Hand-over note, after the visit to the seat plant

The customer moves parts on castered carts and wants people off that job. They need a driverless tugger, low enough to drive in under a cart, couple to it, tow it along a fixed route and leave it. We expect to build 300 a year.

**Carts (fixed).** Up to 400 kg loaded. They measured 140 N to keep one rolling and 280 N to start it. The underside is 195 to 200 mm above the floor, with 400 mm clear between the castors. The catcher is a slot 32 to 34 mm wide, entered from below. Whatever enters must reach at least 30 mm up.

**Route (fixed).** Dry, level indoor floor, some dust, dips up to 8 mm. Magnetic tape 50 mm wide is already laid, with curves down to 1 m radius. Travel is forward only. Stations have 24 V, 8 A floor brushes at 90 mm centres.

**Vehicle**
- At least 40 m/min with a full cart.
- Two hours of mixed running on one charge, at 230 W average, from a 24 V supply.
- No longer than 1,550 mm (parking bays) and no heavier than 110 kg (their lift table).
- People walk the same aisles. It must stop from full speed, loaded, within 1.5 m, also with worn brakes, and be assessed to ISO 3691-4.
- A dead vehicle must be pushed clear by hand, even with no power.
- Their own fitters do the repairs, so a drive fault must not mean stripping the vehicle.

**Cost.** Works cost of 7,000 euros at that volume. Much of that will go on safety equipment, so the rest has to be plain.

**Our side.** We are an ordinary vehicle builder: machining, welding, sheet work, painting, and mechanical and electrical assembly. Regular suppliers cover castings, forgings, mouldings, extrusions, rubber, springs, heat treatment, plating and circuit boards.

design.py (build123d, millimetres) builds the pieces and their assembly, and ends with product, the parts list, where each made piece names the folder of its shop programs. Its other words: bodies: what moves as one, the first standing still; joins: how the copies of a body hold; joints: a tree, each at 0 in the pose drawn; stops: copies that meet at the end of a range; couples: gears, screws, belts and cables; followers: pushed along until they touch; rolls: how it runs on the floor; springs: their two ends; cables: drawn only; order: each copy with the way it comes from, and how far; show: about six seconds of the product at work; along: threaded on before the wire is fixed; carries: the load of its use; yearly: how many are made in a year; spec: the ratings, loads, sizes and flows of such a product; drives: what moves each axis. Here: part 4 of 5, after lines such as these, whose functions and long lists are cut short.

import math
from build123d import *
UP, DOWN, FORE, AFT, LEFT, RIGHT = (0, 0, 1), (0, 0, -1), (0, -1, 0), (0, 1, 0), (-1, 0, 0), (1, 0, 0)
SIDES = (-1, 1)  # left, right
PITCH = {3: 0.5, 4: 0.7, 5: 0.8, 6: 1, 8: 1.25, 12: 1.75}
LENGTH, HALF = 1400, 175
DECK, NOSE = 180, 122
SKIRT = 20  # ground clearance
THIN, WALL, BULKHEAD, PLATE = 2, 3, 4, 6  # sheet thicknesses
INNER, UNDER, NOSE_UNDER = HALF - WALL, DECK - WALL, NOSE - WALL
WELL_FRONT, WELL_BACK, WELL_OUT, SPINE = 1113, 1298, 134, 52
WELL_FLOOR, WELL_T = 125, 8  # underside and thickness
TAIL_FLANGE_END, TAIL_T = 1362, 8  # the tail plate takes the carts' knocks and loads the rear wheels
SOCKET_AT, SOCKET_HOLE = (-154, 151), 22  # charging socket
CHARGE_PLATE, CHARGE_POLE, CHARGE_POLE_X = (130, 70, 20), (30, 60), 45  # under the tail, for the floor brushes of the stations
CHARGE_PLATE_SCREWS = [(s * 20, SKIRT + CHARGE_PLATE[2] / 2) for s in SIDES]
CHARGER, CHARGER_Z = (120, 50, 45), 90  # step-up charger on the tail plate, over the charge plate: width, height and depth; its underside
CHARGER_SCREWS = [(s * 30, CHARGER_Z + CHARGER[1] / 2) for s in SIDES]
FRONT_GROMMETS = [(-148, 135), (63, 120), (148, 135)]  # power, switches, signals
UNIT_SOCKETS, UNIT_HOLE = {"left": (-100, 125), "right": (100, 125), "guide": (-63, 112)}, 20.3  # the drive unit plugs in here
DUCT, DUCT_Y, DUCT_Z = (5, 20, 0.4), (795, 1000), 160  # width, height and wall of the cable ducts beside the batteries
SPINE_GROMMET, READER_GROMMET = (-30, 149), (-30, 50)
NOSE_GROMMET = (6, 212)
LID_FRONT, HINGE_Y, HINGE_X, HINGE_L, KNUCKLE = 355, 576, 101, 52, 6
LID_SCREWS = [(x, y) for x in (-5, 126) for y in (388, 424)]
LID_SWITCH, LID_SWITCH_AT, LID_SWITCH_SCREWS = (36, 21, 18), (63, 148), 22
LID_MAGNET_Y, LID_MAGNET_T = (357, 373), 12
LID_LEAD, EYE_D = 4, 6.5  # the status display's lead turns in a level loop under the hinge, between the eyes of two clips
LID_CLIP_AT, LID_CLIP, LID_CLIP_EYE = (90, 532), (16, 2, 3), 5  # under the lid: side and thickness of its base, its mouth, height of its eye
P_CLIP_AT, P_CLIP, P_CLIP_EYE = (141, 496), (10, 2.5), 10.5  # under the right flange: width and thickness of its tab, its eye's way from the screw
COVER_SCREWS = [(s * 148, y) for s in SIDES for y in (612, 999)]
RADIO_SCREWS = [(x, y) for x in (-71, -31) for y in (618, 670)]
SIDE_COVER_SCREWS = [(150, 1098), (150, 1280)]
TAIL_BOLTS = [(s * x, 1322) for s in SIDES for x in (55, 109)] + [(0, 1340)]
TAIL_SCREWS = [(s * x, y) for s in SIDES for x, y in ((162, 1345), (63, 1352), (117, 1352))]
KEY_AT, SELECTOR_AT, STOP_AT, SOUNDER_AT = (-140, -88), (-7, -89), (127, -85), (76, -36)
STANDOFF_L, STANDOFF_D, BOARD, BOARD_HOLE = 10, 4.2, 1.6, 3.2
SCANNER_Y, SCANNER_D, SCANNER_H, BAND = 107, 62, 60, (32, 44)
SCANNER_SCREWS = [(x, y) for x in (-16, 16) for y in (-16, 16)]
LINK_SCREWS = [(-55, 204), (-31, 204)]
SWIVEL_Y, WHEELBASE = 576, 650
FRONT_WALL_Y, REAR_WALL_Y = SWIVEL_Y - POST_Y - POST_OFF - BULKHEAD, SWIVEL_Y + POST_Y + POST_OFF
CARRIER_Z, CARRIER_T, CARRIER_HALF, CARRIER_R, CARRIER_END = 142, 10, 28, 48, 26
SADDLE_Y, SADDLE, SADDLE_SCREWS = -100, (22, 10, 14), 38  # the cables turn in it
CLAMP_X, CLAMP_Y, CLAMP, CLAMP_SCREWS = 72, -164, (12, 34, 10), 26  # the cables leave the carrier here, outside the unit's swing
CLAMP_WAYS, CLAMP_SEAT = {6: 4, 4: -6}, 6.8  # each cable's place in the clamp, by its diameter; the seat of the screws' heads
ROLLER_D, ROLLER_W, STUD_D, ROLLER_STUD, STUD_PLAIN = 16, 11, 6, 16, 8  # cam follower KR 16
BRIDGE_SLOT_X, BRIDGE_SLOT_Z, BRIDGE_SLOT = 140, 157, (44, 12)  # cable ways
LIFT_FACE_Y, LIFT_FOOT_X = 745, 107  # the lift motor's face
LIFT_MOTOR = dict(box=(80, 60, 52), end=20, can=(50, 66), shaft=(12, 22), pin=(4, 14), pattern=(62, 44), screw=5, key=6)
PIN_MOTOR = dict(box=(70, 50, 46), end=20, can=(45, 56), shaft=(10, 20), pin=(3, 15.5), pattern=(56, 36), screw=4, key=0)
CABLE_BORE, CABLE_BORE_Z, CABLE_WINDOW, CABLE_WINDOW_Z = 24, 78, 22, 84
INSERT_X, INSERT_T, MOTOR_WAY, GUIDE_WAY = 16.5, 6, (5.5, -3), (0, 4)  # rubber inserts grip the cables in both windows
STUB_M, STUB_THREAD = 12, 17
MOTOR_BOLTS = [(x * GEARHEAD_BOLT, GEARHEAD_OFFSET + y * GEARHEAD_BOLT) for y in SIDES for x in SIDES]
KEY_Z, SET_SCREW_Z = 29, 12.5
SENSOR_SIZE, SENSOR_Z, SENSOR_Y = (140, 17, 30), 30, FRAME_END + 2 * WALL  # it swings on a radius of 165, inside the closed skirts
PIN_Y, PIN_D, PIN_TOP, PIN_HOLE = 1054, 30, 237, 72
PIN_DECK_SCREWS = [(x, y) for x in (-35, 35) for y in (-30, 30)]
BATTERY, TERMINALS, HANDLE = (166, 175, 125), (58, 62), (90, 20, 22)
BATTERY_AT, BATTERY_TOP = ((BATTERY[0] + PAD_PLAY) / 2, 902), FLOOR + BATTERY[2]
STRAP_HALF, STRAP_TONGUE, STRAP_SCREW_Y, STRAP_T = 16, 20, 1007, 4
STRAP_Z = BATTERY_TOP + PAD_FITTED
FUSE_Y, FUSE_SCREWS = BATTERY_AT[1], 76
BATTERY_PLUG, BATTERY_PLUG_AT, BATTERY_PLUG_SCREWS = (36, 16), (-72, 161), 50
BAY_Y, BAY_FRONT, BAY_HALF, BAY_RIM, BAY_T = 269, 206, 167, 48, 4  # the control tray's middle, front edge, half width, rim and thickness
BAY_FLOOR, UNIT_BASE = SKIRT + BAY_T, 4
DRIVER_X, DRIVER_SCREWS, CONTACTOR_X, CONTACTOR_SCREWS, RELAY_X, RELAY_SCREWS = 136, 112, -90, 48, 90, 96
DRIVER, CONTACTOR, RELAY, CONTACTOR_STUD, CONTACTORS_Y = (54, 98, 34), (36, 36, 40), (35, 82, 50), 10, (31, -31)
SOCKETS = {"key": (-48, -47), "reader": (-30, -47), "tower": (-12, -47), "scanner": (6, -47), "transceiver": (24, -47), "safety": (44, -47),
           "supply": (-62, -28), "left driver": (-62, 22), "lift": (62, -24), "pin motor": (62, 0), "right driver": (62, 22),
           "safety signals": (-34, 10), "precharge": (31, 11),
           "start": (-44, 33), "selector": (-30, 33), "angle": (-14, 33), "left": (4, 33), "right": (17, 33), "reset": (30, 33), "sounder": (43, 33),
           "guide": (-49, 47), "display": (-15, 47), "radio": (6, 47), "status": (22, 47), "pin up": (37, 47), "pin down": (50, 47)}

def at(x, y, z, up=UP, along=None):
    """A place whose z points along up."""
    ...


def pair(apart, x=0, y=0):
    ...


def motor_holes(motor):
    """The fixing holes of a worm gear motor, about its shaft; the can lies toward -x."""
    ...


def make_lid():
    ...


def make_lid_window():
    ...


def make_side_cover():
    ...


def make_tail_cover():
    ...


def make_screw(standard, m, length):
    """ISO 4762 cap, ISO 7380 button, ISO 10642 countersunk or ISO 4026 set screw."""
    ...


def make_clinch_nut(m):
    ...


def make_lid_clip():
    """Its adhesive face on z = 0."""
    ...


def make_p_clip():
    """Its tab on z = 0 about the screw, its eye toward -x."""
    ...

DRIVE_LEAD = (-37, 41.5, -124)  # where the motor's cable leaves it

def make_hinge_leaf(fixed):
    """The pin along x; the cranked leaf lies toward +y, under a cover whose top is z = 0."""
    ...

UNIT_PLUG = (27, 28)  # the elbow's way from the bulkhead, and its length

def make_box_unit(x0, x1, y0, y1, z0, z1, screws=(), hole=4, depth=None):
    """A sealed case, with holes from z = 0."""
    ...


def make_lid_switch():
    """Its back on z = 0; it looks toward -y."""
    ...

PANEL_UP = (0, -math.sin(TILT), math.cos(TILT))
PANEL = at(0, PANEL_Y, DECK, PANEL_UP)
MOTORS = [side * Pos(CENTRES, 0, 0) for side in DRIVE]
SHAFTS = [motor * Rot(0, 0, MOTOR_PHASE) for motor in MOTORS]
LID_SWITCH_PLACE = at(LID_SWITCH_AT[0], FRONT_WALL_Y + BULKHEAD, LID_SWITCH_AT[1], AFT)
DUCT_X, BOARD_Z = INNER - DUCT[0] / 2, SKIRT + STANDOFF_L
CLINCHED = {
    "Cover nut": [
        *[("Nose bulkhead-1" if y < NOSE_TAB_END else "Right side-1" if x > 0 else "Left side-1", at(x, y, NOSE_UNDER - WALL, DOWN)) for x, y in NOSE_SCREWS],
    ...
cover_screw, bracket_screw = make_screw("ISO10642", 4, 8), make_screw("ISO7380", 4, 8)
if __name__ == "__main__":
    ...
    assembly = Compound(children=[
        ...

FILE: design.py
        *[at(s * HINGE_X, HINGE_Y, DECK) * make_hinge_leaf(True) for s in SIDES],  # Fixed leaf
        *[at(s * HINGE_X, HINGE_Y, DECK, UP, LEFT) * make_hinge_leaf(False) for s in SIDES],  # Lid leaf
        at(0, 0, DECK) * make_lid(),  # Lid-1
        at(0, 0, DECK) * make_lid_window(),  # Lid window-1
        at(0, 0, UNDER) * make_box_unit(-11, 132, 381, 436, -12, 0, LID_SCREWS, 4, 8),  # Status display-1
        *[at(x, y, DECK) * cover_screw for x, y in LID_SCREWS],  # Status display screw
        at(LID_SWITCH_AT[0], 0, UNDER) * make_box_unit(-LID_SWITCH[0] / 2, LID_SWITCH[0] / 2, *LID_MAGNET_Y, -LID_MAGNET_T, 0),  # Lid magnet-1
        at(*LID_CLIP_AT, UNDER, DOWN) * make_lid_clip(),  # Lid clip-1
        at(*P_CLIP_AT, UNDER - WALL, DOWN) * make_p_clip(),  # Flange clip-1
        at(*P_CLIP_AT, UNDER - WALL - P_CLIP[1], DOWN) * make_screw("ISO7380", 3, 5),  # Flange clip screw-1
        LID_SWITCH_PLACE * make_lid_switch(),  # Lid switch-1
        *[LID_SWITCH_PLACE * Pos(x, y, LID_SWITCH[1]) * make_screw("ISO4762", 4, 25) for x, y in pair(LID_SWITCH_SCREWS)],  # Lid switch screw
        at(0, 0, DECK) * make_side_cover(),  # Side cover-1
        at(0, 0, DECK) * make_tail_cover(),  # Tail cover-1
        *[at(x, y, DECK) * cover_screw for x, y in COVER_SCREWS + [(x, y + PIN_Y) for x, y in PIN_DECK_SCREWS] + SIDE_COVER_SCREWS + TAIL_SCREWS],  # Cover screw
        *[at(x, y, DECK) * make_screw("ISO7380", 6, 10) for x, y in TAIL_BOLTS],  # Tail bolt

        *[place * make_clinch_nut(4) for _, place in CLINCHED["Cover nut"]],  # Cover nut
        *[place * make_clinch_nut(5) for _, place in CLINCHED["Bracket nut"]],  # Bracket nut
        *[place * make_clinch_nut(6) for _, place in CLINCHED["Bolt nut"]],  # Bolt nut
    ])


IVORY, ZINC, STEEL = "#dfe1d5 paint", "zinc steel", "mild steel S235"


def made(name, material=STEEL, finish=IVORY, **more):
    return {name: {"folder": name.lower().replace(" ", "_"), "material": material, "finish": finish, **more}}


def bought(name, sold_as, material=None, finish=None, grams=None, threads=None, flexible=False):
    entries = {"bought": sold_as, "material": material, "finish": finish, "grams": grams, "threads": threads, "flexible": flexible}
    return {name: {key: value for key, value in entries.items() if value}}


def thread(d, start, end, x=0, y=0, pitch=None, male=False):
    return [{"male": male, "d": d, "pitch": pitch or PITCH[d], "from": [x, y, start], "to": [x, y, end]}]


def tapped(d, places, end):
    return [t for x, y in places for t in thread(d, 0, end, x, y)]


def copies(name, last, first=1):
    return [f"{name}-{k}" for k in range(first, last + 1)]


def put(names, way=UP, travel=60, **more):
    return {"put": [names] if isinstance(names, str) else names, "from": way, "travel": travel, **more}


def group(name, *steps):
    return {"group": name, "steps": list(steps)}


def hinge(name, on, place, axis, limits=None, **more):
    return {"name": name, "type": "hinge", "on": on, "moves": name, "at": list(place), "axis": axis, **({"range": limits} if limits else {}), **more}


def slide(name, on, place, axis, limits, **more):
    return {**hinge(name, on, place, axis, limits, **more), "type": "slide"}


NAMES = [(1, -1, "left"), (2, 1, "right")]
PANEL_DOWN = tuple(-v for v in PANEL_UP)

# Screws and set screws of the drive unit, lift, pin unit, castors, bumper and flange clip are set with medium thread locker
SCREWS = {
    "ISO10642 M4x8": ["Cover screw", "Nose screw", "Hatch screw", "Radio screw", "Status display screw", "Pin motor screw"],
    "ISO10642 M4x12": ["Spring guide screw"],
    "ISO10642 M5x12": ["Pin plate screw"],
    "ISO10642 M5x16": ["Housing screw", "Charge plate screw", "Charger screw"],
    "ISO10642 M6x16": ["Post screw"],
    "ISO10642 M6x30": ["Hook screw"],
    "ISO7380 M3x5": ["Flange clip screw"],
    "ISO7380 M3x8": ["Scanner screw", "Saddle screw", "Board screw", "Display board screw"],
    "ISO7380 M3x20": ["Encoder screw"],
    "ISO7380 M4x6": ["Transceiver screw"],
    "ISO7380 M4x8": ["Sensor bracket screw", "Fuse holder screw", "Battery socket screw", "Bay screw", "Transceiver bracket screw", "Panel screw", "Tag screw"],
    "ISO7380 M5x8": ["Spring foot screw"],
    "ISO7380 M5x10": ["Lift motor screw", "Front post screw", "Rear post screw", "Strap screw", "Tray screw"],
    "ISO7380 M5x12": ["Lift bracket screw"],
    "ISO7380 M6x10": ["Tail bolt"],
    "ISO7380 M6x12": ["Castor screw"],
    "ISO7380 M6x16": ["Slot screw"],
    "ISO7380 M8x12": ["Rear fork screw"],
    "ISO4762 M3x12": ["Clamp screw"],
    "ISO4762 M3x16": ["Guide sensor screw"],
    "ISO4762 M4x8": ["Fitting screw"],
    "ISO4762 M4x12": ["Sprocket screw"],
    "ISO4762 M4x25": ["Lid switch screw"],
    "ISO4762 M4x35": ["Tag reader screw"],
    "ISO4762 M5x8": ["Hood screw"],
    "ISO4762 M5x16": ["Sleeve screw"],
    "ISO4762 M6x30": ["Follower screw"],
    "ISO4762 M6x90": ["Bumper screw"],
    "ISO4017 M6x16": ["Motor screw"],
    "ISO4026 M5x6": ["Sprocket set screw"],
    "ISO7089 M6": ["Slot washer"],
    "ISO4032 M6": ["Roller nut"],
    "ISO7040 M12": ["Axle nut"],
    "ISO4035 M8": ["Tower nut"],
    "CLINCH M4": ["Cover nut"],
    "CLINCH M5": ["Bracket nut"],
    "CLINCH M6": ["Bolt nut"],
    "ISO2338 8x20": ["Swivel stop pin"],
    "STANDOFF M3x10": ["Board standoff", "Display standoff"],
    "BEARING 6004": ["Wheel bearing inner", "Wheel bearing outer"],
}
BLACK_SCREWS = ["Cover screw", "Radio screw", "Status display screw", "Panel screw", "Tag screw", "Fitting screw", "Hood screw"]

GEARMOTOR = "brushless gear motor 24 V 100 W, 3000 rpm, gearbox 20:1, 5.4 N m, 90 mm flange, with Hall sensors and a spring brake of 0.25 N m on the motor"
LIFT_GEARMOTOR = "worm gear motor 24 V 8 rpm, 16 N m, 80 x 60, cross-drilled shaft 12 mm, with two park switches and a hexagon socket for hand winding"
PIN_GEARMOTOR = "worm gear motor 24 V 20 rpm, 5 N m, 70 x 50, cross-drilled shaft 10 mm, with two park switches"
CAM_FOLLOWER, BEARING_6907 = "stud cam follower KR 16, 16 x 11, stud M6 x 16, sealed", "deep groove ball bearing 6907-2RS, 35 x 55 x 10"
SWIVEL_CASTOR = "swivel castor, top plate 60 x 60, 50 x 20 nylon, 50 kg"
FIXED_CASTOR = "fixed castor, polyurethane 100 x 32, plate 100 x 85, 150 kg"
LIMIT_SWITCH = "plunger limit switch, M12 barrel, 1 NC with forced opening, 24 V 5 A, opens at 2 mm, 20 mm travel"
PROXIMITY, BUTT_HINGE = "inductive proximity switch M8 x 1, 24 V, 2 mm", "weld-on cranked butt hinge 52 x 36, steel"
LASER_SCANNER, SIGNAL_TOWER = "safety laser scanner 24 V 4 W, 62 x 60, 3 m, two safety outputs, four field sets", "signal tower 25 mm, 3 lit tiers, 24 V 1 W, M8 stud"
KEY_SWITCH = "key switch 22 mm, 2 positions, maintained, 1 NO, 24 V 10 A"
SELECTOR_SWITCH = "selector 22 mm, 2 positions, maintained, 1 NO, 24 V 10 A"
STOP_BUTTON = "emergency stop 22 mm, 40 mm head, twist release, 2 NC, 24 V 10 A"
PUSH_BUTTON, MELODY = "lit push button 16 mm, momentary, 1 NO, 24 V", "flat melody sounder 24 V 2 W, front 58 x 8, 30 mm panel hole"
CHARGE_SOCKET = "charging socket, 2 finger-safe female poles and a pilot contact, keyed, 24 V 40 A, 22 mm panel hole"
BATTERY_CONNECTOR = "battery connector, flanged socket and plug, 2 finger-safe poles, keyed, 50 A"
UNIT_CONNECTOR = "circular connector M20, panel socket and elbow plug with cable grip, coded bayonet, 4 poles of 15 A and 8 of 2 A"
SPHERICAL_BEARING = "spherical plain bearing GE 17 C, 17 x 30 x 14, PTFE lined"
ENCODER = "absolute magnetic ring encoder, ring 35 x 46 x 5 and read head, 24 V 1 W, 14 bit, RS-485"
PUCK = "puck antenna 2.4 GHz, 36 x 20, M12 stud, with lead and plug"
LINED, CLIP = ("mild steel strip with sintered bronze and PTFE lining", "tin-plated steel"), ("spring steel", "blackened spring steel")
BLACK, GREY = ("pa6", "black plastic"), ("pa6", "grey plastic")
BARREL_22, NUT_22 = thread(22, -12, 0, pitch=1.5, male=True), thread(22, 0, 5, pitch=1.5)

CHASSIS = ["Left side", "Right side", "Nose bulkhead", "Front bulkhead", "Rear bulkhead", "Battery tray", "Pin bulkhead",
           "Pin plate", "Well floor", "Notch wall", "Spine wall", "Tail bulkhead", "Tail plate", "Panel frame"]
COVERS = ["Nose deck", "Lid", "Middle cover", "Hatch ledge", "Hatch", "Side cover", "Tail cover", "Scanner stand", "Scanner hood", "Tower bracket", "Transceiver bracket"]
PLATED = ["Nose weight", "Post bracket", "Rear post bracket", "Spring fork", "Lift bracket", "Chain guard", "Pin bracket", "Spring foot", "Battery strap", "Control tray"]

PIECES = [
    *[made(name) for name in CHASSIS + COVERS],
    *[made(name, finish=ZINC) for name in PLATED],
    *[made(name, finish="#3c4a5a paint") for name in ("Side plate", "Cross plate")],
    *[made(name, "steel C45", "blackened steel") for name in ("Swivel shaft", "Stop finger", "Lift crank", "Lift hook", "Wheel sprocket", "Pin follower", "Pin crank")],
    *[made(name, "free-cutting steel 11SMnPb30", ZINC) for name in ("Swivel housing", "Sleeve", "Bush spacer", "Pin housing", "Spring guide", "Bumper rod")],
    *[made(name, "spring steel", "blackened steel") for name in ("Post spring", "Pin spring", "Bumper spring")],
    made("Bridge", "structural steel S355"),
    *[made(name, "structural steel S355", ZINC) for name in ("Carrier", "Bumper plate")],
    made("Stub axle", "steel C45", "blackened steel", threads=thread(STUB_M, -STUB_THREAD, 1, male=True)),
    made("Wheel hub", "steel C45", "phosphated steel"),
    made("Tyre", "TPU", "#c9701e plastic"),
    made("Post", "hardened shaft steel", "steel"),
    made("Tow pin", "steel C45", "chrome"),
    made("Wiper", "rubber NBR", "black rubber"),
    made("Battery pad", "foam", "black rubber"),
    made("Sensor bracket", "stainless steel 304", "stainless steel"),
    made("Bumper", "foam", "#2b2a31 plastic"),
    made("Bumper bush", "phosphor bronze", "phosphor bronze"),
    made("Panel", finish="#77788a paint"),
    made("Overlay", "PC", "#c9c7d3 plastic"),
    made("Display filter", "acrylic", "#6b3a44 plastic"),
    made("Lid window", "acrylic", "clear"),
    made("Fleet tag", "acrylic", "#e0d428 plastic"),
    made("Sill plate", "acrylic", "#e6e6e2 plastic"),
    made("Control board", "FR4", "green plastic"),
    made("Display board", "FR4", "green plastic"),
    *[bought(name, size, finish="blackened steel" if name in BLACK_SCREWS else None) for size, names in SCREWS.items() for name in names],
    bought("Drive motor", GEARMOTOR, "aluminium", "#9ea3a8 paint", 3000, tapped(6, MOTOR_BOLTS, -14)),
    bought("Drive motor shaft", GEARMOTOR, "steel", "steel", 85),
    bought("Shaft key", "parallel key DIN6885 A 5 x 5 x 20, steel C45", "steel C45", "bright steel", 3.7),
    bought("Motor sprocket", "sprocket 06B-1, 15 teeth, bore 15, keyway 5", "steel C45", "steel", 168,
           [{"male": False, "d": 5, "pitch": 0.8, "from": [17 * x, 17 * y, SET_SCREW_Z], "to": [7.5 * x, 7.5 * y, SET_SCREW_Z]} for x, y in ((1, 0), (0, 1))]),
    bought("Chain", "roller chain 06B-1, simplex, 34 pitches", "steel", "grey steel", 133),
    bought("Lift gearbox", LIFT_GEARMOTOR, "zinc alloy", "zinc alloy", 680, tapped(5, motor_holes(LIFT_MOTOR), -7.5)),
    bought("Lift motor", LIFT_GEARMOTOR, "nickel steel", "nickel", 500),
    bought("Lift motor shaft", LIFT_GEARMOTOR, "steel", "steel", 64),
    bought("Pin gearbox", PIN_GEARMOTOR, "zinc alloy", "zinc alloy", 450, tapped(4, motor_holes(PIN_MOTOR), -6)),
    bought("Pin motor", PIN_GEARMOTOR, "nickel steel", "nickel", 340),
    bought("Pin motor shaft", PIN_GEARMOTOR, "steel", "steel", 40),
    bought("Lift cross pin", "slotted spring pin ISO 8752 4 x 16, heavy duty, 11.24 kN", "spring steel", "oiled spring steel", 0.94),
    bought("Crank cross pin", "slotted spring pin ISO 8752 3 x 24, heavy duty, 6.32 kN", "spring steel", "oiled spring steel", 0.796, flexible=True),
    bought("Rocker pin", "hardened dowel pin 12 m6 x 60, steel, ISO 8734", "hardened steel, 60 HRC", "ground steel", 53),
    bought("Rocker stop pin", "hardened dowel pin 8 m6 x 60, steel, ISO 8734", "hardened steel, 60 HRC", "ground steel", 23.5),
    bought("Roller stud", CAM_FOLLOWER, "bearing steel", "steel", 8.5, thread(STUD_D, -ROLLER_STUD, -STUD_PLAIN, male=True)),
    bought("Roller", CAM_FOLLOWER, "bearing steel", "steel", 10),
    bought("Swivel bearing inner", BEARING_6907, "bearing steel", "steel", 28),
    bought("Swivel bearing outer", BEARING_6907, "bearing steel", "steel", 46),
    bought("Swivel shim", "shim ring 35 x 45 x 1, steel, DIN 988", "steel", "steel", 5),
    bought("Swivel buffer", "polyurethane sleeve 8 x 16 x 7, 90 Shore A", "polyurethane", "black rubber", 1.3),
    bought("Rocker bush", "flanged self-lubricating polymer bush 12 x 14 x 7, flange 20, bore E10 once pressed into H7, 80 MPa", "PA6-GF30", "dark grey plastic", 0.6),
    bought("Lift bearing outer", SPHERICAL_BEARING, "bearing steel", "steel", 20),
    bought("Lift bearing inner", SPHERICAL_BEARING, "bearing steel", "steel", 23),
    bought("Lift bracket washer", "thick washer M5, 5.5 x 18 x 2, zinc steel, DIN 440", "mild steel", ZINC, 3.6),
    bought("Post bush", "linear ball bush 20 x 32 x 42, standard, 882 N", "bearing steel", "ground steel", 87),
    bought("Lower spring ring", "support ring 40 x 50 x 2.5, spring steel, DIN 988", "spring steel", "steel", 14),
    bought("Upper spring ring", "support ring 42 x 52 x 2.5, spring steel, DIN 988", "spring steel", "steel", 14.5),
    bought("Pin bush", "wrapped composite bush 30 x 34 x 20", *LINED, 30),
    bought("Axle circlip", "shaft circlip DIN 471 20 x 1.2, groove 19 x 1.3", *CLIP, 1.3, flexible=True),
    bought("Swivel circlip", "shaft circlip DIN 471 35 x 1.5, groove 33 x 1.6", *CLIP, 4, flexible=True),
    bought("Bumper circlip", "shaft circlip DIN 471 18 x 1.2, groove 17 x 1.3", *CLIP, 1.1, flexible=True),
    bought("Sleeve circlip", "shaft circlip DIN 471 40 x 1.75, groove 37.5 x 1.85", *CLIP, 6, flexible=True),
    bought("Bush circlip", "bore circlip DIN 472 32 x 1.2, groove 33.7 x 1.3", *CLIP, 2.3, flexible=True),
    bought("Hub circlip", "bore circlip DIN 472 42 x 1.75, groove 44.5 x 1.85", *CLIP, 5.4, flexible=True),
    bought("Housing circlip", "bore circlip DIN 472 55 x 2, groove 58 x 2.15", *CLIP, 9, flexible=True),
    bought("Castor plate", SWIVEL_CASTOR, ZINC, ZINC, 86),
    bought("Castor fork", SWIVEL_CASTOR, ZINC, ZINC, 93),
    bought("Castor wheel", SWIVEL_CASTOR, "pa6", "white plastic", 26),
    bought("Rear fork", FIXED_CASTOR, ZINC, ZINC, 334),
    bought("Rear wheel", FIXED_CASTOR, "polyurethane", "#c9701e plastic", 256),
    bought("Fixed leaf", BUTT_HINGE, STEEL, IVORY, 22),
    bought("Lid leaf", BUTT_HINGE, STEEL, IVORY, 19),
    bought("Bulkhead grommet", "push-in rubber grommet, hole 25, bore 19, panel 4", "rubber", "black rubber", 3),
    *[bought(name, "push-in rubber grommet, hole 20, bore 15, panel 3", "rubber", "black rubber", 2.2) for name in ("Grommet", "Nose grommet")],
    bought("Blind grommet", "push-in rubber plug, hole 12, panel 3", "rubber", "black rubber", 1.2),
    bought("Slot grommet", "push-in oval rubber grommet, slot 44 x 12, panel 8", "rubber", "black rubber", 2.6),
    bought("Pilot grommet", "push-in rubber grommet, hole 10, bore 6, panel 3", "rubber", "black rubber", 0.7),
    bought("Window insert", "slit rubber sealing insert 23.5 x 6, for a hole of 22 and cables of 6 and 4", "rubber", "black rubber", 2.7),
    bought("Cable bush", "push-in nylon cable bush, hole 24, bore 21, 14 long", *BLACK, 2),
    bought("Cable saddle", "nylon cable saddle 22 x 14, two holes for M3", *BLACK, 1.7),
    bought("Cable clamp", "two-part nylon clamp for cables of 6 and 4, 34 x 12 x 10, two holes for M3", *BLACK, 3.5),
    bought("Lid clip", "self-adhesive nylon clip for a cable of 4, base 16 x 16", *BLACK, 1),
    bought("Flange clip", "nylon P-clip for a cable of 4, 10 wide, hole for M3", *BLACK, 0.6),
    bought("Cable duct", "flat self-adhesive cable duct 20 x 5, 205 long", "pvc", "grey plastic", 5.5),
    bought("Unit socket", UNIT_CONNECTOR, "zinc alloy", "nickel", 24, thread(20, -BULKHEAD, 4, pitch=1, male=True)),
    bought("Unit socket nut", UNIT_CONNECTOR, "nickel brass", "nickel", 4.5, thread(20, 0, 3, pitch=1)),
    bought("Unit plug", UNIT_CONNECTOR, "zinc alloy", "nickel", 42),
    bought("Battery", "sealed lead battery for cycle service 12 V 26 Ah, 166 x 175 x 125, M5 terminals, with carrying handle", "abs", "#30343a plastic", 8000),
    bought("Battery socket", BATTERY_CONNECTOR, "pc", "red plastic", 32),
    bought("Battery plug", BATTERY_CONNECTOR, "pc", "red plastic", 42),
    bought("Fuse holder", "fuse holder with bolt-in fuse 32 V 30 A", *BLACK, 45),
    bought("Charge socket", CHARGE_SOCKET, *BLACK, 40, BARREL_22),
    bought("Charge socket nut", CHARGE_SOCKET, *BLACK, 3, NUT_22),
    bought("Charge plate", "charging contact plate 130 x 70 x 20, two copper poles, 24 V 20 A, with blocking diode and M5 inserts", *BLACK, 320,
           [{"male": False, "d": 5, "pitch": PITCH[5], "from": [x, 0, z - SKIRT], "to": [x, -12, z - SKIRT]} for x, z in CHARGE_PLATE_SCREWS]),
    bought("Charger", "step-up charger for lead batteries, 24 V 8 A in, 28.8 V 5.5 A out, blocks reverse current, sealed, 120 x 50 x 45, with M5 inserts", "aluminium", "black anodised aluminium", 450,
           tapped(5, CHARGER_SCREWS, 12)),
    bought("Motor driver", "brushless motor driver 24 V, 6 A, 12 A peak, Hall inputs, torque limit input, pulse and alarm outputs", "aluminium", "black anodised aluminium", 220),
    bought("Contactor", "DC contactor 50 A, coil 24 V 4 W, with mirror contact", *BLACK, 140),
    bought("Safety relay", "programmable safety relay 24 V 3 W, 24 inputs of 24 V, two of them for speed, 6 current-limited safe outputs of 3 A", "pa6", "yellow plastic", 200),
    bought("Guide sensor", "magnetic tape guide sensor 24 V 1 W, 140 x 30 x 17, branch selection by RS-485", "abs", "#28508c plastic", 150),
    bought("Tag reader", "RFID tag reader 24 V 2 W, 80 x 70 x 26", "pbt", "#28508c plastic", 180),
    bought("Encoder ring", ENCODER, "stainless steel 430", "blackened steel", 22),
    bought("Encoder head", ENCODER, "aluminium", "black anodised aluminium", 10),
    bought("Encoder spacer", "aluminium round spacer M3 x 8, plain, outside 6", "aluminium", "plain aluminium", 0.44),
    bought("Lid switch", "coded magnetic safety switch, 2 channels, 24 V, 8 mm", "pbt", "red plastic", 25),
    bought("Lid magnet", "coded magnet for a safety switch, 36 x 16 x 12", "pbt", "red plastic", 18),
    bought("Pin switch", PROXIMITY, "nickel brass", "nickel", 12, thread(8, 1, 35, pitch=1, male=True)),
    bought("Pin switch nut", PROXIMITY, "nickel brass", "nickel", 2, thread(8, 0, 3, pitch=1)),
    bought("Bumper switch", LIMIT_SWITCH, *BLACK, 45, thread(12, 0, 16, pitch=1, male=True)),
    bought("Bumper switch plunger", LIMIT_SWITCH, "stainless steel 304", "stainless steel", 10),
    bought("Bumper switch nut", LIMIT_SWITCH, "nickel brass", "nickel", 3, thread(12, 0, 3, pitch=1)),
    bought("Scanner window", LASER_SCANNER, "pc", "#161a26 plastic", 110, tapped(3, SCANNER_SCREWS, 8)),
    bought("Scanner band", LASER_SCANNER, "pc", "#d07c1c plastic", 30),
    bought("Scanner cap", LASER_SCANNER, "pc", "#1c1c22 plastic", 60),
    bought("Tower base", SIGNAL_TOWER, "abs", "#dcdcd2 plastic", 25, thread(8, -9, 0, male=True)),
    bought("Tower lenses", SIGNAL_TOWER, "pc", "#d2d4cc plastic", 35),
    bought("Transceiver", "optical data transceiver 24 V 2 W, 8 bit", *BLACK, 60, tapped(4, LINK_SCREWS, 7)),
    bought("Radio", "radio modem 2.4 GHz, 24 V 1 W, with sockets for bus and antenna", *GREY, 90, tapped(4, RADIO_SCREWS, -8)),
    bought("Antenna", PUCK, "abs", "black plastic", 30, thread(12, -WELL_T - 6, 0, pitch=1, male=True)),
    bought("Antenna nut", PUCK, "nickel brass", "nickel", 3, thread(12, 0, 3, pitch=1)),
    bought("Status display", "status display module 24 V 2 W, RS-485 socket, M4 inserts", "abs", "#c9a39c plastic", 90, tapped(4, LID_SCREWS, -8)),
    bought("Keypad", "membrane keypad 5 x 4, self-adhesive, 5 V", "pet", "#ececf0 plastic", 6),
    bought("Key switch", KEY_SWITCH, *BLACK, 12, BARREL_22),
    bought("Key switch lock", KEY_SWITCH, "zinc alloy", "nickel", 24),
    bought("Key switch nut", KEY_SWITCH, *GREY, 2.5, NUT_22),
    bought("Key switch contacts", KEY_SWITCH, *GREY, 20),
    bought("Selector", SELECTOR_SWITCH, *BLACK, 12, BARREL_22),
    bought("Selector handle", SELECTOR_SWITCH, *BLACK, 7),
    bought("Selector nut", SELECTOR_SWITCH, *GREY, 2.5, NUT_22),
    bought("Selector contacts", SELECTOR_SWITCH, *GREY, 20),
    bought("Stop legend", "emergency stop legend ring 54 mm, yellow", "pvc", "#d8cc48 plastic", 2),
    bought("Stop button", STOP_BUTTON, "pa6", "#6a6a62 plastic", 14, BARREL_22),
    bought("Stop button head", STOP_BUTTON, "pa6", "#921c38 plastic", 14),
    bought("Stop button nut", STOP_BUTTON, *GREY, 4, NUT_22),
    bought("Stop button contacts", STOP_BUTTON, *GREY, 28),
    bought("Button", PUSH_BUTTON, *BLACK, 8, thread(16, -15, 0, pitch=1, male=True)),
    bought("Green lens", PUSH_BUTTON, "pc", "#10c070 plastic", 2),
    bought("Amber lens", PUSH_BUTTON, "pc", "#ffc010 plastic", 2),
    bought("Button nut", PUSH_BUTTON, *BLACK, 1, thread(16, 0, 4, pitch=1)),
    bought("Sounder", MELODY, "abs", "#6cd69a plastic", 38, thread(30, -15, 0, pitch=1.5, male=True)),
    bought("Sounder nut", MELODY, *BLACK, 4, thread(30, 0, 5, pitch=1.5)),
]

# MIG fillets; the hinges and the hatch's ledge are stitched on from below. Cut edges that are neither tumbled nor chamfered are brushed by hand with the seams, before the powder coat.
CROSS_MEMBERS = ["Nose bulkhead-1", "Front bulkhead-1", "Bridge-1", "Rear bulkhead-1", "Battery tray-1", "Pin bulkhead-1", "Well floor-1",
                 "Tail bulkhead-1", "Tail plate-1", "Panel frame-1"]
WELDS = [
    *[(member, side) for member in CROSS_MEMBERS for side in ("Left side-1", "Right side-1")],
    ("Battery tray-1", "Rear bulkhead-1"),
    ("Well floor-1", "Pin bulkhead-1"), ("Well floor-1", "Tail bulkhead-1"), ("Notch wall-1", "Well floor-1"),
    ("Pin plate-1", "Pin bulkhead-1"), ("Pin plate-1", "Notch wall-1"), ("Pin plate-1", "Right side-1"),
    *[(wall, other) for wall in copies("Spine wall", 2) for other in ("Well floor-1", "Pin bulkhead-1")],
    *[(cross, side) for cross in copies("Cross plate", 2) for side in copies("Side plate", 2)],
    ("Spring fork-1", "Post bracket-1"), ("Spring fork-2", "Rear post bracket-1"),
    ("Hatch ledge-1", "Middle cover-1"), *[(leaf, "Middle cover-1") for leaf in copies("Fixed leaf", 2)], *[(leaf, "Lid-1") for leaf in copies("Lid leaf", 2)],
]
NUTS = [(f"{name}-{k}", sheet, tuple(Plane(place).z_dir)) for name, nuts in CLINCHED.items() for k, (sheet, place) in enumerate(nuts, 1)]
PRESSED = [
    *[(nut, sheet) for nut, sheet, _ in NUTS],
    *[(f"Wheel bearing outer-{k}", f"Wheel hub-{(k + 1) // 2}") for k in range(1, 5)],
    *[(lining, "Swivel shaft-1") for lining in copies("Window insert", 2) + ["Cable bush-1"]], ("Lift cross pin-1", "Lift crank-1"), ("Crank cross pin-1", "Pin crank-1"),
    *[pair for k in (1, 2) for pair in ((f"Swivel bearing outer-{k}", "Swivel housing-1"), (f"Swivel bearing inner-{k}", "Swivel shaft-1"),
                                        (f"Rocker bush-{k}", f"Cross plate-{k}"), (f"Pin bush-{k}", "Pin housing-1"), (f"Swivel stop pin-{k}", "Carrier-1"))],
    ("Rocker pin-1", "Swivel shaft-1"), ("Rocker stop pin-1", "Swivel shaft-1"), ("Lift bearing outer-1", "Bridge-1"),
    *[(post, "Control tray-1") for post in copies("Board standoff", 4)], *[(post, "Panel-1") for post in copies("Display standoff", 4)],
]
# The pads, the ducts and the lid's clip are self-adhesive on one face
GLUED = [("Bumper-1", "Bumper plate-1"), ("Wiper-1", "Pin plate-1"), ("Lid window-1", "Lid-1"), ("Overlay-1", "Panel-1"), ("Display filter-1", "Overlay-1"), ("Keypad-1", "Overlay-1"),
         *[(f"Swivel buffer-{k}", f"Swivel stop pin-{k}") for k in (1, 2)], ("Encoder ring-1", "Swivel shaft-1"),
         ("Lid magnet-1", "Lid-1"), ("Lid clip-1", "Lid-1"), ("Sill plate-1", "Panel frame-1"), ("Cable duct-1", "Left side-1"), ("Cable duct-2", "Right side-1"),
         *zip(copies("Battery pad", 7), ["Left side-1", "Right side-1", *2 * ["Rear bulkhead-1"], *2 * ["Battery tray-1"], "Battery strap-1"])]


def with_nuts(sheet):
    """The sheet, and its nuts under the press."""
    ways = dict.fromkeys(way for _, host, way in NUTS if host == sheet)
    return [put(sheet), *[put([nut for nut, *rest in NUTS if rest == [sheet, way]], way, 10) for way in ways]]


def wheel_steps(k, s):
    inward, outward = (-s, 0, 0), (s, 0, 0)
    return [
        group(f"wheel {k}", put(f"Wheel hub-{k}"), put(f"Tyre-{k}", outward),
              *[put([f"Wheel bearing inner-{n}", f"Wheel bearing outer-{n}"], outward) for n in (2 * k - 1, 2 * k)],
              put(f"Hub circlip-{k}", outward), put(f"Wheel sprocket-{k}", inward), put(copies("Sprocket screw", 6 * k, 6 * k - 5), inward)),
        put(f"@wheel {k}", outward), put(f"Axle circlip-{k}", outward)]


def motor_steps(k, s):
    outward, shaft = (s, 0, 0), Plane(SHAFTS[k - 1])
    return [
        put(f"Shaft key-{k}", tuple(shaft.x_dir), 10), put(f"Motor sprocket-{k}", outward),
        put(f"Sprocket set screw-{2 * k - 1}", tuple(shaft.x_dir), 12), put(f"Sprocket set screw-{2 * k}", tuple(shaft.y_dir), 12),
        put(f"Chain guard-{k}", outward), put(copies("Motor screw", 4 * k, 4 * k - 3), outward)]


def sleeve_steps(k):
    return [
        group(f"sleeve {k}", put(f"Sleeve-{k}"), put(f"Post bush-{2 * k - 1}", UP, 110), put(f"Bush spacer-{k}", UP, 70), put(f"Post bush-{2 * k}"), put(f"Bush circlip-{k}")),
        put(f"@sleeve {k}", DOWN), put(copies("Sleeve screw", 4 * k, 4 * k - 3), DOWN, 110),
        *[put(f"{name}-{k}", DOWN, 70) for name in ("Upper spring ring", "Post spring", "Lower spring ring", "Sleeve circlip")]]


def panel_steps(front, *behind):
    return [put(front, PANEL_UP), *[put(names, PANEL_DOWN) for names in behind]]


ORDER = [
    # Chassis
    *with_nuts("Left side-1"),
    *[group(name.lower(), *with_nuts(f"{name}-1")) for name in ("Nose bulkhead", "Battery tray", "Tail bulkhead", "Right side")],
    *[put(member, RIGHT, 400) for member in ("@nose bulkhead", "Front bulkhead-1", "Bridge-1", "Rear bulkhead-1", "@battery tray", "Pin bulkhead-1")],
    put("Well floor-1", AFT, 200), put("Notch wall-1"), put(copies("Spine wall", 2)), put("Pin plate-1"),
    *[put(member, RIGHT, 400) for member in ("@tail bulkhead", "Tail plate-1", "Panel frame-1")], put("@right side", RIGHT),
    put(["Lift bearing outer-1", "Lift bearing inner-1"], FORE, 20), put("Charge socket-1", FORE, 30), put("Charge socket nut-1", AFT, 25),
    put("Charger-1", DOWN, 130), put(copies("Charger screw", 2), AFT, 20),
    put("Charge plate-1", DOWN), put(copies("Charge plate screw", 2), AFT, 20),
    put(copies("Bulkhead grommet", 3) + copies("Grommet", 3) + copies("Blind grommet", 4) + copies("Slot grommet", 2) + ["Pilot grommet-1"], FORE, 12),
    *[{"put": [f"Cable duct-{k}"], "path": [[-s * 0.5, 0, 0], [0, 16, 0], [-s * 50, 0, 0], [0, 0, 40]]} for k, s, _ in NAMES], put("Antenna-1"), put("Antenna nut-1", DOWN, 120),
    put(copies("Unit socket", 3), FORE, 25), put(copies("Unit socket nut", 3), AFT, 20), put("Lid switch-1", AFT, 20), put(copies("Lid switch screw", 2), AFT, 30),
    put("Battery socket-1", FORE, 20), put(copies("Battery socket screw", 2), FORE, 20), put("Flange clip-1", DOWN, 160), put("Flange clip screw-1", DOWN, 160),
    group("lift motor", *with_nuts("Lift bracket-1"), put(["Lift gearbox-1", "Lift motor-1", "Lift motor shaft-1"], AFT), put(copies("Lift motor screw", 4), FORE)),
    put("@lift motor", DOWN, 180), put(copies("Lift bracket washer", 2), AFT, 20), put(copies("Lift bracket screw", 2), AFT, 20),
    put("Lift crank-1", FORE, 170), put("Lift cross pin-1"), put(["Roller stud-1", "Roller-1"], FORE, 20),

    # Drive unit, built on the bench. The swivel shaft is pressed into the lower bearing against a tube that backs its inner ring through the open housing.
    # The upper bearing follows under a flat sleeve that bears on both its rings, with the shaft's foot and the housing's flange on the nest.
    group("swivel", put("Swivel housing-1"), put("Housing circlip-1", DOWN), put("Housing circlip-2"),
          put(["Swivel bearing inner-1", "Swivel bearing outer-1"], DOWN), put("Swivel shaft-1", DOWN), put(["Swivel bearing inner-2", "Swivel bearing outer-2"]),
          put("Carrier-1"), put(copies("Housing screw", 4)), put("Swivel shim-1"), put("Stop finger-1"), put("Swivel circlip-1"),
          put(copies("Swivel stop pin", 2)), put(copies("Swivel buffer", 2)), put(copies("Encoder spacer", 2)), put(["Encoder ring-1", "Encoder head-1"]), put(copies("Encoder screw", 2)),
          put("Cable bush-1"), put("Window insert-1", LEFT, 20), put("Window insert-2", RIGHT, 20), put("Cable saddle-1"), put(copies("Saddle screw", 2)),
          put(copies("Cable clamp", 2)), put(copies("Clamp screw", 4)), *sleeve_steps(1), *sleeve_steps(2)),

    *[group(name.lower(), put(f"{name}-1"), put(f"Spring fork-{k}", way)) for k, name, way in ((1, "Post bracket", AFT), (2, "Rear post bracket", FORE))],
    group("drive unit", put("Side plate-1"), put(copies("Cross plate", 2), RIGHT), put("Side plate-2", RIGHT),
          put("Rocker bush-1", AFT, 15), put("Rocker bush-2", FORE, 15),
          *[step for k, s, _ in NAMES for step in (put(f"Stub axle-{k}", (s, 0, 0)), put(f"Axle nut-{k}", (-s, 0, 0), 25))],
          put("@swivel", UP, 120), put(["Rocker pin-1", "Rocker stop pin-1"], AFT, 65),
          *[{"put": [f"Drive motor-{k}", f"Drive motor shaft-{k}"], "path": [[-s * 5, 0, 0], [0, 0, -120]]} for k, s, _ in NAMES],
          *[step for k, s, _ in NAMES for step in motor_steps(k, s) + wheel_steps(k, s)],
          {"put": copies("Chain", 2), "in_place": "opened"},
          {"put": ["Sensor bracket-1"], "path": [[0, -25, 0], [0, 0, -80]]}, put(copies("Sensor bracket screw", 2), LEFT, 10), put(copies("Sensor bracket screw", 4, 3), RIGHT, 10),
          put("Guide sensor-1", DOWN), put(copies("Guide sensor screw", 2), FORE, 30),
          put(copies("Post", 2), UP, 140), put("@post bracket", FORE), put("@rear post bracket", AFT),
          *[put(f"{name}-{k}", way) for k, way in ((1, UP), (2, DOWN)) for name in ("Post screw", "Slot washer", "Slot screw")]),
    put("@drive unit", DOWN, 200), *[{"put": copies(f"{end} post screw", 4), "path": [[0, run, 0], [0, 0, -120]]} for end, run in (("Front", 62), ("Rear", -62))],
    put("Lift hook-1"), put(copies("Hook screw", 2)), put(copies("Unit plug", 3), AFT, 20),

    # Tow pin
    group("pin housing", put("Pin housing-1"), put("Pin bush-1", DOWN), put("Pin bush-2"), put("Tow pin-1", UP, 120), put("Pin follower-1", RIGHT), put("Follower screw-1", LEFT)),
    put("@pin housing", DOWN, 240), put(copies("Pin plate screw", 4)),
    group("pin crank", put("Pin crank-1"), put(["Roller stud-2", "Roller-2"], LEFT), put("Roller nut-1", RIGHT)),
    group("pin motor", *with_nuts("Pin bracket-1"), put(["Pin gearbox-1", "Pin motor-1", "Pin motor shaft-1"], RIGHT), put(copies("Pin motor screw", 4), LEFT),
          put(copies("Pin switch", 2), RIGHT), put(["Pin switch nut-1", "Pin switch nut-3"], LEFT), put(["Pin switch nut-2", "Pin switch nut-4"], RIGHT),
          put("@pin crank", LEFT), put("Crank cross pin-1", FORE)),
    {"put": ["@pin motor"], "path": [[14, 0, 0], [0, 0, -180]]}, put(copies("Pin plate screw", 6, 5)),
    group("pin spring", put("Spring foot-1"), put("Spring guide-1"), put("Spring guide screw-1", DOWN), put("Pin spring-1", UP, 70)),
    put("@pin spring", DOWN, 130), put(copies("Spring foot screw", 2), LEFT, 100), put("Wiper-1", UP, 70),

    # Bumper and castors
    put(copies("Bumper bush", 2), FORE), put(copies("Bumper circlip", 2), AFT, 15), put(copies("Bumper rod", 2), AFT, 85), put(copies("Bumper spring", 2), FORE),
    *[put([f"Bumper switch-{k}", f"Bumper switch plunger-{k}"], AFT, 40) for k in (1, 2)], put(copies("Bumper switch nut", 2), FORE),
    group("bumper", put("Bumper plate-1"), put("Bumper-1", FORE)), put("@bumper", FORE), {"put": copies("Bumper screw", 2), "path": [[0, 91, 0], [0, 0, 60]]},
    {"put": ["Nose weight-1"], "path": [[0, 108, 0], [0, 0, -100]]},
    *[put([f"Castor plate-{k}", f"Castor fork-{k}", f"Castor wheel-{k}"], DOWN) for k in (1, 2)],
    *[{"put": copies("Castor screw", 8)[k - 1::2], "path": [[0, 0, -14], [10 * s, 0, 0], [0, 0, -60]]} for k, s, _ in NAMES],
    *[put([f"Rear fork-{k}", f"Rear wheel-{k}"], DOWN, 120) for k in (1, 2)], put(copies("Rear fork screw", 8), DOWN, 120),

    # Electrics
    put("Tag reader-1", DOWN), put(copies("Tag reader screw", 2), DOWN),
    group("control tray", put("Control tray-1"), put(copies("Board standoff", 4), DOWN), put("Control board-1"), put(copies("Board screw", 4)),
          put(copies("Motor driver", 2) + copies("Contactor", 2) + ["Safety relay-1"]), put(copies("Bay screw", 10))),
    put("@control tray", DOWN), put(copies("Tray screw", 4), AFT, 20),
    put(copies("Battery pad", 6), UP, 160), put(copies("Battery", 2), UP, 170),
    group("strap", put("Battery strap-1"), put("Battery pad-7", DOWN)),
    {"put": ["@strap"], "turn": {"at": [0, REAR_WALL_Y + 1, STRAP_Z], "axis": RIGHT, "angle": 10}, "path": [[0, 5, 0], [0, 0, 40]]},
    put("Strap screw-1"), put("Fuse holder-1"), put(copies("Fuse holder screw", 2)), put("Battery plug-1", AFT, 30),

    # Panel, nose deck and covers
    group("panel", put("Panel-1"), put(copies("Display standoff", 4), PANEL_UP), put("Overlay-1", PANEL_UP), put("Display filter-1", PANEL_DOWN), put("Keypad-1", PANEL_UP),
          put("Display board-1", PANEL_DOWN), put(copies("Display board screw", 4), PANEL_DOWN), put("Stop legend-1", PANEL_UP),
          *panel_steps(["Key switch-1", "Key switch lock-1"], "Key switch nut-1", "Key switch contacts-1"),
          *panel_steps(["Selector-1", "Selector handle-1"], "Selector nut-1", "Selector contacts-1"),
          *panel_steps(["Stop button-1", "Stop button head-1"], "Stop button nut-1", "Stop button contacts-1"),
          *[step for k, lens in enumerate(copies("Green lens", 3) + ["Amber lens-1"], 1) for step in panel_steps([f"Button-{k}", lens], f"Button nut-{k}")],
          *panel_steps("Sounder-1", "Sounder nut-1")),
    put("@panel", PANEL_UP, 70), put(copies("Panel screw", 5) + ["Sill plate-1"], PANEL_UP),
    group("transceiver", *with_nuts("Transceiver bracket-1"), put("Transceiver-1"), put(copies("Transceiver screw", 2), DOWN, 10)),
    group("scanner stand", *with_nuts("Scanner stand-1")),
    group("nose deck", *with_nuts("Nose deck-1"), put("Nose grommet-1"), put(["Scanner window-1", "Scanner band-1", "Scanner cap-1"]), put(copies("Scanner screw", 4), DOWN),
          put("@scanner stand", UP, 80), put("Tower bracket-1"), put(copies("Fitting screw", 4)), put("Scanner hood-1"), put("Hood screw-1", LEFT), put("Hood screw-2", RIGHT),
          put("@transceiver"), put(copies("Transceiver bracket screw", 2), DOWN)),
    put("@nose deck"), put(copies("Nose screw", 8)), put(["Tower base-1", "Tower lenses-1"], LEFT), put("Tower nut-1", RIGHT, 8), put("Fleet tag-1"), put("Tag screw-1"),
    group("covers", put("Middle cover-1"), put("Hatch ledge-1", DOWN), *[put([f"Fixed leaf-{k}", f"Lid leaf-{k}"], DOWN) for k in (1, 2)], put("Lid-1"),
          put("Lid window-1"), put(["Status display-1", "Radio-1", "Lid magnet-1", "Lid clip-1"], DOWN), put(copies("Status display screw", 4) + copies("Radio screw", 4))),
    put("@covers", UP, 90), put(["Side cover-1", "Tail cover-1", "Hatch-1"]), put(copies("Cover screw", 16) + copies("Hatch screw", 6) + copies("Tail bolt", 5)),
]


def cable(d, colour, **runs):
    """Runs of corners, rounded to 3.5 d. A run shows the way past the body that names it, and grips nothing; between two runs the cable hangs free."""
    through = []
    for body, run in runs.items():
        points = [Vector(p) for p in run]
        ways = [(b - a).normalized() for a, b in zip(points, points[1:])]
        stations = [(points[0], ways[0])]
        for corner, a, b in zip(points[1:], ways, ways[1:]):
            cut = 3.5 * d * math.tan(math.radians(a.get_angle(b)) / 2)
            stations += [(corner - a * cut, a), (corner + b * cut, b)]
        through += [[body, [round(v, 2) for v in p], [round(v, 4) for v in way]] for p, way in stations + [(points[-1], ways[-1])]]
    return {"d": d, "finish": f"{colour} rubber", "through": through}


def down_to(x, y, z, start):
    return [(x, y, start), (x, y, z)]


def plug(socket, start=75, dx=0, dy=0):
    return down_to(SOCKETS[socket][0] + dx, BAY_Y + SOCKETS[socket][1] + dy, BOARD_Z + BOARD, start)


def driver_terminal(s, dx, dy, start):
    return down_to(s * (DRIVER_X + dx), BAY_Y + dy, BAY_FLOOR + DRIVER[2], start)


def relay_terminal(dx, dy, start):
    return down_to(RELAY_X + dx, BAY_Y + dy, BAY_FLOOR + RELAY[2], start)


def contactor_stud(k, s, start):
    return down_to(CONTACTOR_X, BAY_Y + CONTACTORS_Y[k] + s * CONTACTOR_STUD, BAY_FLOOR + CONTACTOR[2] + 8, start)


def stud_side(k, s, height):
    return (CONTACTOR_X + 4, BAY_Y + CONTACTORS_Y[k] + s * CONTACTOR_STUD, BAY_FLOOR + CONTACTOR[2] + height)


def terminal(battery, pole, dx, dy):
    return (battery * BATTERY_AT[0] + pole * TERMINALS[0] + dx, BATTERY_AT[1] + TERMINALS[1] + dy, BATTERY_TOP + 12)


def behind_panel(place, *depths):
    return [(PANEL * Pos(*place, -depth)).position for depth in depths]


def into_bay(grommet, dx, dz, y=FRONT_WALL_Y - 24, start=FRONT_WALL_Y + 45):
    x, z = FRONT_GROMMETS[grommet]
    return [(x + dx, start, z + dz), (x + dx, y, z + dz)]


def round_corner(dx, dz, y, z):
    """In by the right grommet, and down under the right motor's socket."""
    return [*into_bay(2, dx, dz, FRONT_WALL_Y - 15), (124 + dx, y, z), (100, y, z - 4)]


def along_wall(x, start):
    """From behind the bridge, forward through its slot."""
    return [(x, start, BRIDGE_SLOT_Z), (x, SWIVEL_Y - 100, BRIDGE_SLOT_Z)]


def along_duct(s, dz, start, end):
    return [(s * DUCT_X, y, DUCT_Z + dz) for y in (start, end)]


def battery_pole(s, y, dz=0):
    """A place in line with a pole of the battery connector."""
    return (BATTERY_PLUG_AT[0] + 8 * s, y, BATTERY_PLUG_AT[1] + dz)


def to_clamp(s, d, x, z):
    """Forward through the saddle at x and z, and out through the clamp on side s."""
    y, height = SWIVEL_Y + CLAMP_Y + CLAMP_WAYS[d], CARRIER_Z + CLAMP[2] / 2
    return [*[(x, SWIVEL_Y + SADDLE_Y + run, z) for run in (15, -6)], (s * (12 if d == 6 else 3), y, height), (s * (CLAMP_X + CLAMP[0] / 2), y, height)]


def through_swivel(s, way, x, side, d):
    """In through the insert on side s, up the shaft's bore and its bush, and along the carrier to the clamp on the other side."""
    y, z = SWIVEL_Y + s * way[0], CABLE_WINDOW_Z + way[1]
    return {"swivel": [(s * 28, y, z), (x, y, z), (x, y, 103)],
            "suspension": [*[(x, SWIVEL_Y + run, height) for run, height in ((5, 139), (5, 161), (-45, 161))], *to_clamp(side, d, x, 152)]}


def drop(name, d, x, low):
    """The short loop from a clamp to its plug, which takes the suspension's stroke."""
    (plug_x, plug_z), plug_y, y = UNIT_SOCKETS[name], FRONT_WALL_Y + BULKHEAD + UNIT_PLUG[0], SWIVEL_Y + CLAMP_Y + CLAMP_WAYS[d]
    return [*down_to(x, y, low, 110), *down_to(plug_x, plug_y, plug_z - UNIT_PLUG[1], low)]


def behind_socket(name, dz, reach):
    x, z = UNIT_SOCKETS[name]
    return [(x, FRONT_WALL_Y - 12, z + dz), (x, FRONT_WALL_Y - 12 - reach, z + dz)]


def motor_cable(k, s, side):
    lead = (MOTORS[k - 1] * Pos(DRIVE_LEAD)).position
    y, z = SWIVEL_Y - s * MOTOR_WAY[0], CABLE_WINDOW_Z + MOTOR_WAY[1]
    return cable(6, "grey", rocker=[lead, (lead.X, y, z), (-s * 30, y, z)], **through_swivel(-s, MOTOR_WAY, s * 5, s, 6), chassis=drop(side, 6, s * 112, 75))


def through_spine(dx, dz, turn, duct):
    """From the tail, between the wells and past the pin into the left duct; turn is the way behind the tail bulkhead."""
    x, z = SPINE_GROMMET[0] + dx, SPINE_GROMMET[1] + dz
    return [(x, WELL_BACK + turn, z), (x, WELL_FRONT - 18, z), (x - 40, PIN_Y - 20 + dx, DUCT_Z + duct - 4), (-DUCT_X, PIN_Y - 20 + dx, DUCT_Z + duct)]


def charge_lead(s):
    x, turn, duct, y = SOCKET_AT[0] - 5 * s, 45 + 3 * s, 4.5 + 2.25 * s, REAR_WALL_Y - 62 - 5 * s
    return [(x, WELL_BACK + 20, SOCKET_AT[1]), (x, WELL_BACK + turn, SOCKET_AT[1]), *through_spine(3 * s, 2, turn, duct), (-DUCT_X, y, DUCT_Z + duct),
            battery_pole(s, y, 4), battery_pole(s, REAR_WALL_Y - 40, 4)]


def station_lead(s):
    """From a pole of the charge plate up to the charger."""
    return down_to(s * CHARGE_POLE_X, LENGTH - TAIL_T - CHARGE_PLATE[1] / 2 + 6 * s, SKIRT + CHARGE_PLATE[2], CHARGER_Z)[::-1]


def charger_lead(s):
    """From the charger's side to the charging socket's terminal."""
    x, y, z, start = SOCKET_AT[0] - 5 * s, LENGTH - TAIL_T - CHARGE_PLATE[1] / 2 + 6 * s, SOCKET_AT[1] - 6, CHARGER_Z + 15
    return [(-CHARGER[0] / 2, y, start), *down_to(x, y, z, start), (x, WELL_BACK + 20, z)]


def pin_lead(k, start):
    """From the pin unit, through the right duct and the bridge."""
    return [start, (INNER - 24 - 6 * k, *start[1:]), *along_duct(1, 5 - 5 * k, PIN_Y - 12 - 5 * k, DUCT_Y[0] - 18), *along_wall(154 - 5.5 * k, DUCT_Y[0] - 50)]


def lid_lead():
    """From the status display through the lid's clip, round the loop, and forward through the flange's clip: it stays over the drive unit's swing."""
    return {"lid": [(LID_CLIP_AT[0] + run, y, UNDER - LID_CLIP_EYE) for run, y in ((0, 436), (0, HINGE_Y), (15, HINGE_Y))],
            "chassis": [*[(P_CLIP_AT[0] - P_CLIP_EYE, P_CLIP_AT[1] + run, UNDER - WALL - EYE_D / 2) for run in (40, -20)], (120, 440, 150),
                        *round_corner(-6, 0, 324, 110), *plug("status", 84)]}


def into_nose(dx, dy, z):
    return down_to(NOSE_GROMMET[0] + dx, NOSE_GROMMET[1] + dy, NOSE - 22, z)


def scanner_lead(s):
    return [(s * 2.6, SCANNER_Y + SCANNER_D / 2 - 1, NOSE + 17), *into_nose(s * 2.6, 2.8, NOSE + 17)]


FUSE_Z, LIFT_CAN_Y = STRAP_Z + STRAP_T + 9, LIFT_FACE_Y + LIFT_MOTOR["box"][2] / 2

# Rails
#   Battery, 24 V, 30 A fuse, 6 mm2: two 12 V blocks in series -> fuse -> battery plug -> first contactor. The charging socket (40 A, 4 mm2) joins at the plug's socket.
#   Station charging, 8 A, 4 mm2: floor brushes -> charge plate -> its diode, which keeps the bare poles dead -> step-up charger, 5.5 A at 28.8 V -> the charging socket's terminals.
#   Each halt on the brushes gives back 5.5 A, and running at 230 W takes 9.6 A: the blocks hold their charge only if the halts last at least 1.7 times as long as the running. One full charge lasts 2 h at 230 W, and 1.2 h at the steady pull.
#   Drive, 24 V, 12 A steady and 24 A peak, 6 mm2: two contactors in series -> both motor drivers; 0 V returns from them to the battery plug.
#   Control, 24 V, 7.5 A fuse on the control board, 1.5 mm2: the live stud -> fuse -> key switch -> board, sensors, safety relay.
#   Logic, 5 V, 1 A: the control board's converter -> controller, bus, display board.
# The safety relay's six outputs, none with a capacitor on it
#   One for each contactor's coil. Their mirror contacts return in the same 4 mm cables, and a welded one bars the next start.
#   One for each brake (0.5 A): 3 mm cable to the motor's socket. The drivers have no part in braking, so a motor that feeds back can't hold its brake open.
#   Precharge: for a second before the contactors close, it fills the drivers' capacitors through 47 ohms and a diode on the board, "precharge".
#   Safe, 3 A: by "safety" and a diode to the bridges U4 and U5, which never run together.
# What the safety relay does
#   Stop button (2 NC) or lid switch (2 channels): all six outputs drop, and stay off until the reset button is pressed.
#   Scanner's stop field (two safety outputs), either bumper switch (NC) or the charging plug's pilot: contactors, precharge and brakes drop. Lift and pin still work.
#   The controller's GO low, its TICK still for 50 ms, or either driver not READY: the same. So it stands on its brakes at stations and while it hitches,
#   and stops by them if the tape is lost, a driver trips or the program hangs.
#   It counts both drivers' pulses, and also stops if the speed is over that of the field in use, or if none come for 2 s while GO is high.
#   All these lines are 24 V, from the board's source driver U6: 5 mm cable, "safety signals".
# Stopping, with the cart: 495 kg, 0.15 s of delay, and the brakes alone
#   Two brakes of 0.25 N m give 192 to 226 N at the tyres, 154 N when worn. That is 5 N m on a gearhead, and the tyres hold it down to a friction of 0.38.
#   The fields are set for 154 N, or a friction of 0.26, and count from the scanner's axis: 0.11 m to the bumper's face, the stop, 0.1 m of tolerance, and a reserve.
#   Straight, 0.82 m/s: a stop of 1.2 m, a field of 1.8. Left or right curve, 0.25 m/s: 0.14 m, a field of 0.5. Under a cart, 0.05 m/s: a narrow field.
#   Only at that creep is the bumper the first guard: its switches open at 2 and the vehicle stands 12 further on, within the stroke of 18.
#   With the selector on manual and the reset button held, it opens the brakes while the contactors stay open: the vehicle is pushed clear.
#   With no power at all, a 6 mm hexagon key through the hatch winds the wheels up in 20 turns, and the tow pin is pushed down against its spring.
# Loads and inputs
#   Each drive motor (12 A peak), its Hall sensors and its brake: one 6 mm hybrid cable through the swivel to a plug on the front bulkhead. The guide sensor likewise, 4 mm.
#   These three are torsion cable for 360 degrees a metre. Between the window inserts and the clamps they lie over the carrier and turn freely, 90 degrees on 0.3 m.
#   From the clamps they drop straight to their plugs, 190 from the swivel's axis; the unit swings on 165.
#   Drivers: speed, direction, run, torque limit, pulses and alarm, 4 mm cable to "left driver" and "right driver".
#   Lift motor (2.1 A) and pin motor (1.7 A), each with its two park switches, limited to 2.9 A: bridges U4 and U5, 5 and 4 mm cable, "lift" and "pin motor".
#   Pin switches: "pin up" and "pin down", 3 mm. Steering encoder: 24 V and the bus, "angle", 4 mm. Guide sensor: offset, tape, and the branch by the bus, "guide".
#   Scanner: 24 V, warning field and two 24 V lines from U6 that choose the field, "scanner". Tag reader, transceiver, radio, status display: 24 V and the RS-485 bus, 4 mm each.
#   Tower, sounder and the buttons' lamps: transistors Q1 to Q8. Buttons and selector: inputs. Each has a 4 mm cable of two to four cores, but the tower's is 3 mm.
#   Keypad: its tail to the display board. Antenna: its 3 mm lead to the radio.
CABLES = [
    cable(5, "red", chassis=[terminal(-1, 1, 6, 0), terminal(1, -1, -6, 0)]),
    cable(5, "red", chassis=[terminal(1, 1, 0, -6), terminal(1, 1, 0, -40), (12, FUSE_Y + 22, FUSE_Z)]),
    cable(5, "red", chassis=[(-12, FUSE_Y - 22, FUSE_Z), battery_pole(1, FUSE_Y - 22), battery_pole(1, REAR_WALL_Y + 40)]),
    cable(5, "black", chassis=[terminal(-1, -1, 0, -6), terminal(-1, -1, 0, -86), battery_pole(-1, FUSE_Y - 24), battery_pole(-1, REAR_WALL_Y + 40)]),
    cable(5, "red", chassis=[battery_pole(1, REAR_WALL_Y - 40, -4), battery_pole(1, 725, -4), *along_wall(-142, 700), *into_bay(0, 3.5, -2, FRONT_WALL_Y - 20),
                             (-118, BAY_Y + 56, 96), *contactor_stud(0, 1, 90)]),
    cable(5, "black", chassis=[battery_pole(-1, REAR_WALL_Y - 40, -4), battery_pole(-1, 733, -4), *along_wall(-149, 708), *into_bay(0, -3.5, -2), *driver_terminal(-1, 9, 46, 80)]),
    cable(5, "red", chassis=[*contactor_stud(0, -1, 91)[::-1], *contactor_stud(1, 1, 91)]),
    cable(5, "black", chassis=[*driver_terminal(-1, 4, -27, 80)[::-1], *driver_terminal(1, 4, -27, 80)]),
    cable(5, "red", chassis=[*contactor_stud(1, -1, 92)[::-1], *driver_terminal(-1, -8, -41, 92)]),
    cable(5, "red", chassis=[stud_side(1, -1, 3), (-40, BAY_Y - 41, 67), (50, BAY_Y - 41, 86), *driver_terminal(1, -10, -41, 86)]),
    *[cable(4, colour, chassis=lead(s)) for lead in (charge_lead, station_lead, charger_lead) for s, colour in zip(SIDES, ("black", "red"))],
    cable(3, "red", chassis=[stud_side(0, 1, 4), (-66, BAY_Y + 41, 70), *plug("supply", 62, dy=2)]),
    cable(3, "black", chassis=[*driver_terminal(-1, -22, -34, 97)[::-1], *plug("supply", 97, dy=-2)]),
    cable(2, "red", chassis=[stud_side(1, -1, 7), (-70, BAY_Y - 41, 74), *plug("precharge", 60)]),
    cable(4, "grey", chassis=[*behind_panel((KEY_AT[0] + 4.8, KEY_AT[1]), 40), *behind_panel((KEY_AT[0] + 30, KEY_AT[1]), 40), *plug("key", 95)]),

    *[motor_cable(k, s, side) for k, s, side in NAMES],
    *[cable(6, "grey", chassis=[*behind_socket(side, -3, 23), (s * 102, BAY_Y + 42, 88), *driver_terminal(s, -18, 44, 68)]) for _, s, side in NAMES],
    *[cable(3, "yellow", chassis=behind_socket(side, 5, 24 + 12 * s) + relay_terminal(6 * s - 6, 18 - 14 * s, 130)) for _, s, side in NAMES],
    *[cable(4, "grey", chassis=[*driver_terminal(s, -21, 32, 82)[::-1], *plug(f"{side} driver", 82)]) for _, s, side in NAMES],
    cable(4, "black", rocker=[*down_to(38, SWIVEL_Y - SENSOR_Y - SENSOR_SIZE[1] / 2, SENSOR_Z + SENSOR_SIZE[2], 114)[::-1], (38, SWIVEL_Y - 58, 114),
                              *[(x, SWIVEL_Y, CABLE_WINDOW_Z + GUIDE_WAY[1]) for x in (45, 29)]],
          **through_swivel(1, GUIDE_WAY, 0, -1, 4), chassis=drop("guide", 4, -95, 67)),
    cable(4, "black", chassis=behind_socket("guide", 0, 15) + plug("guide")),
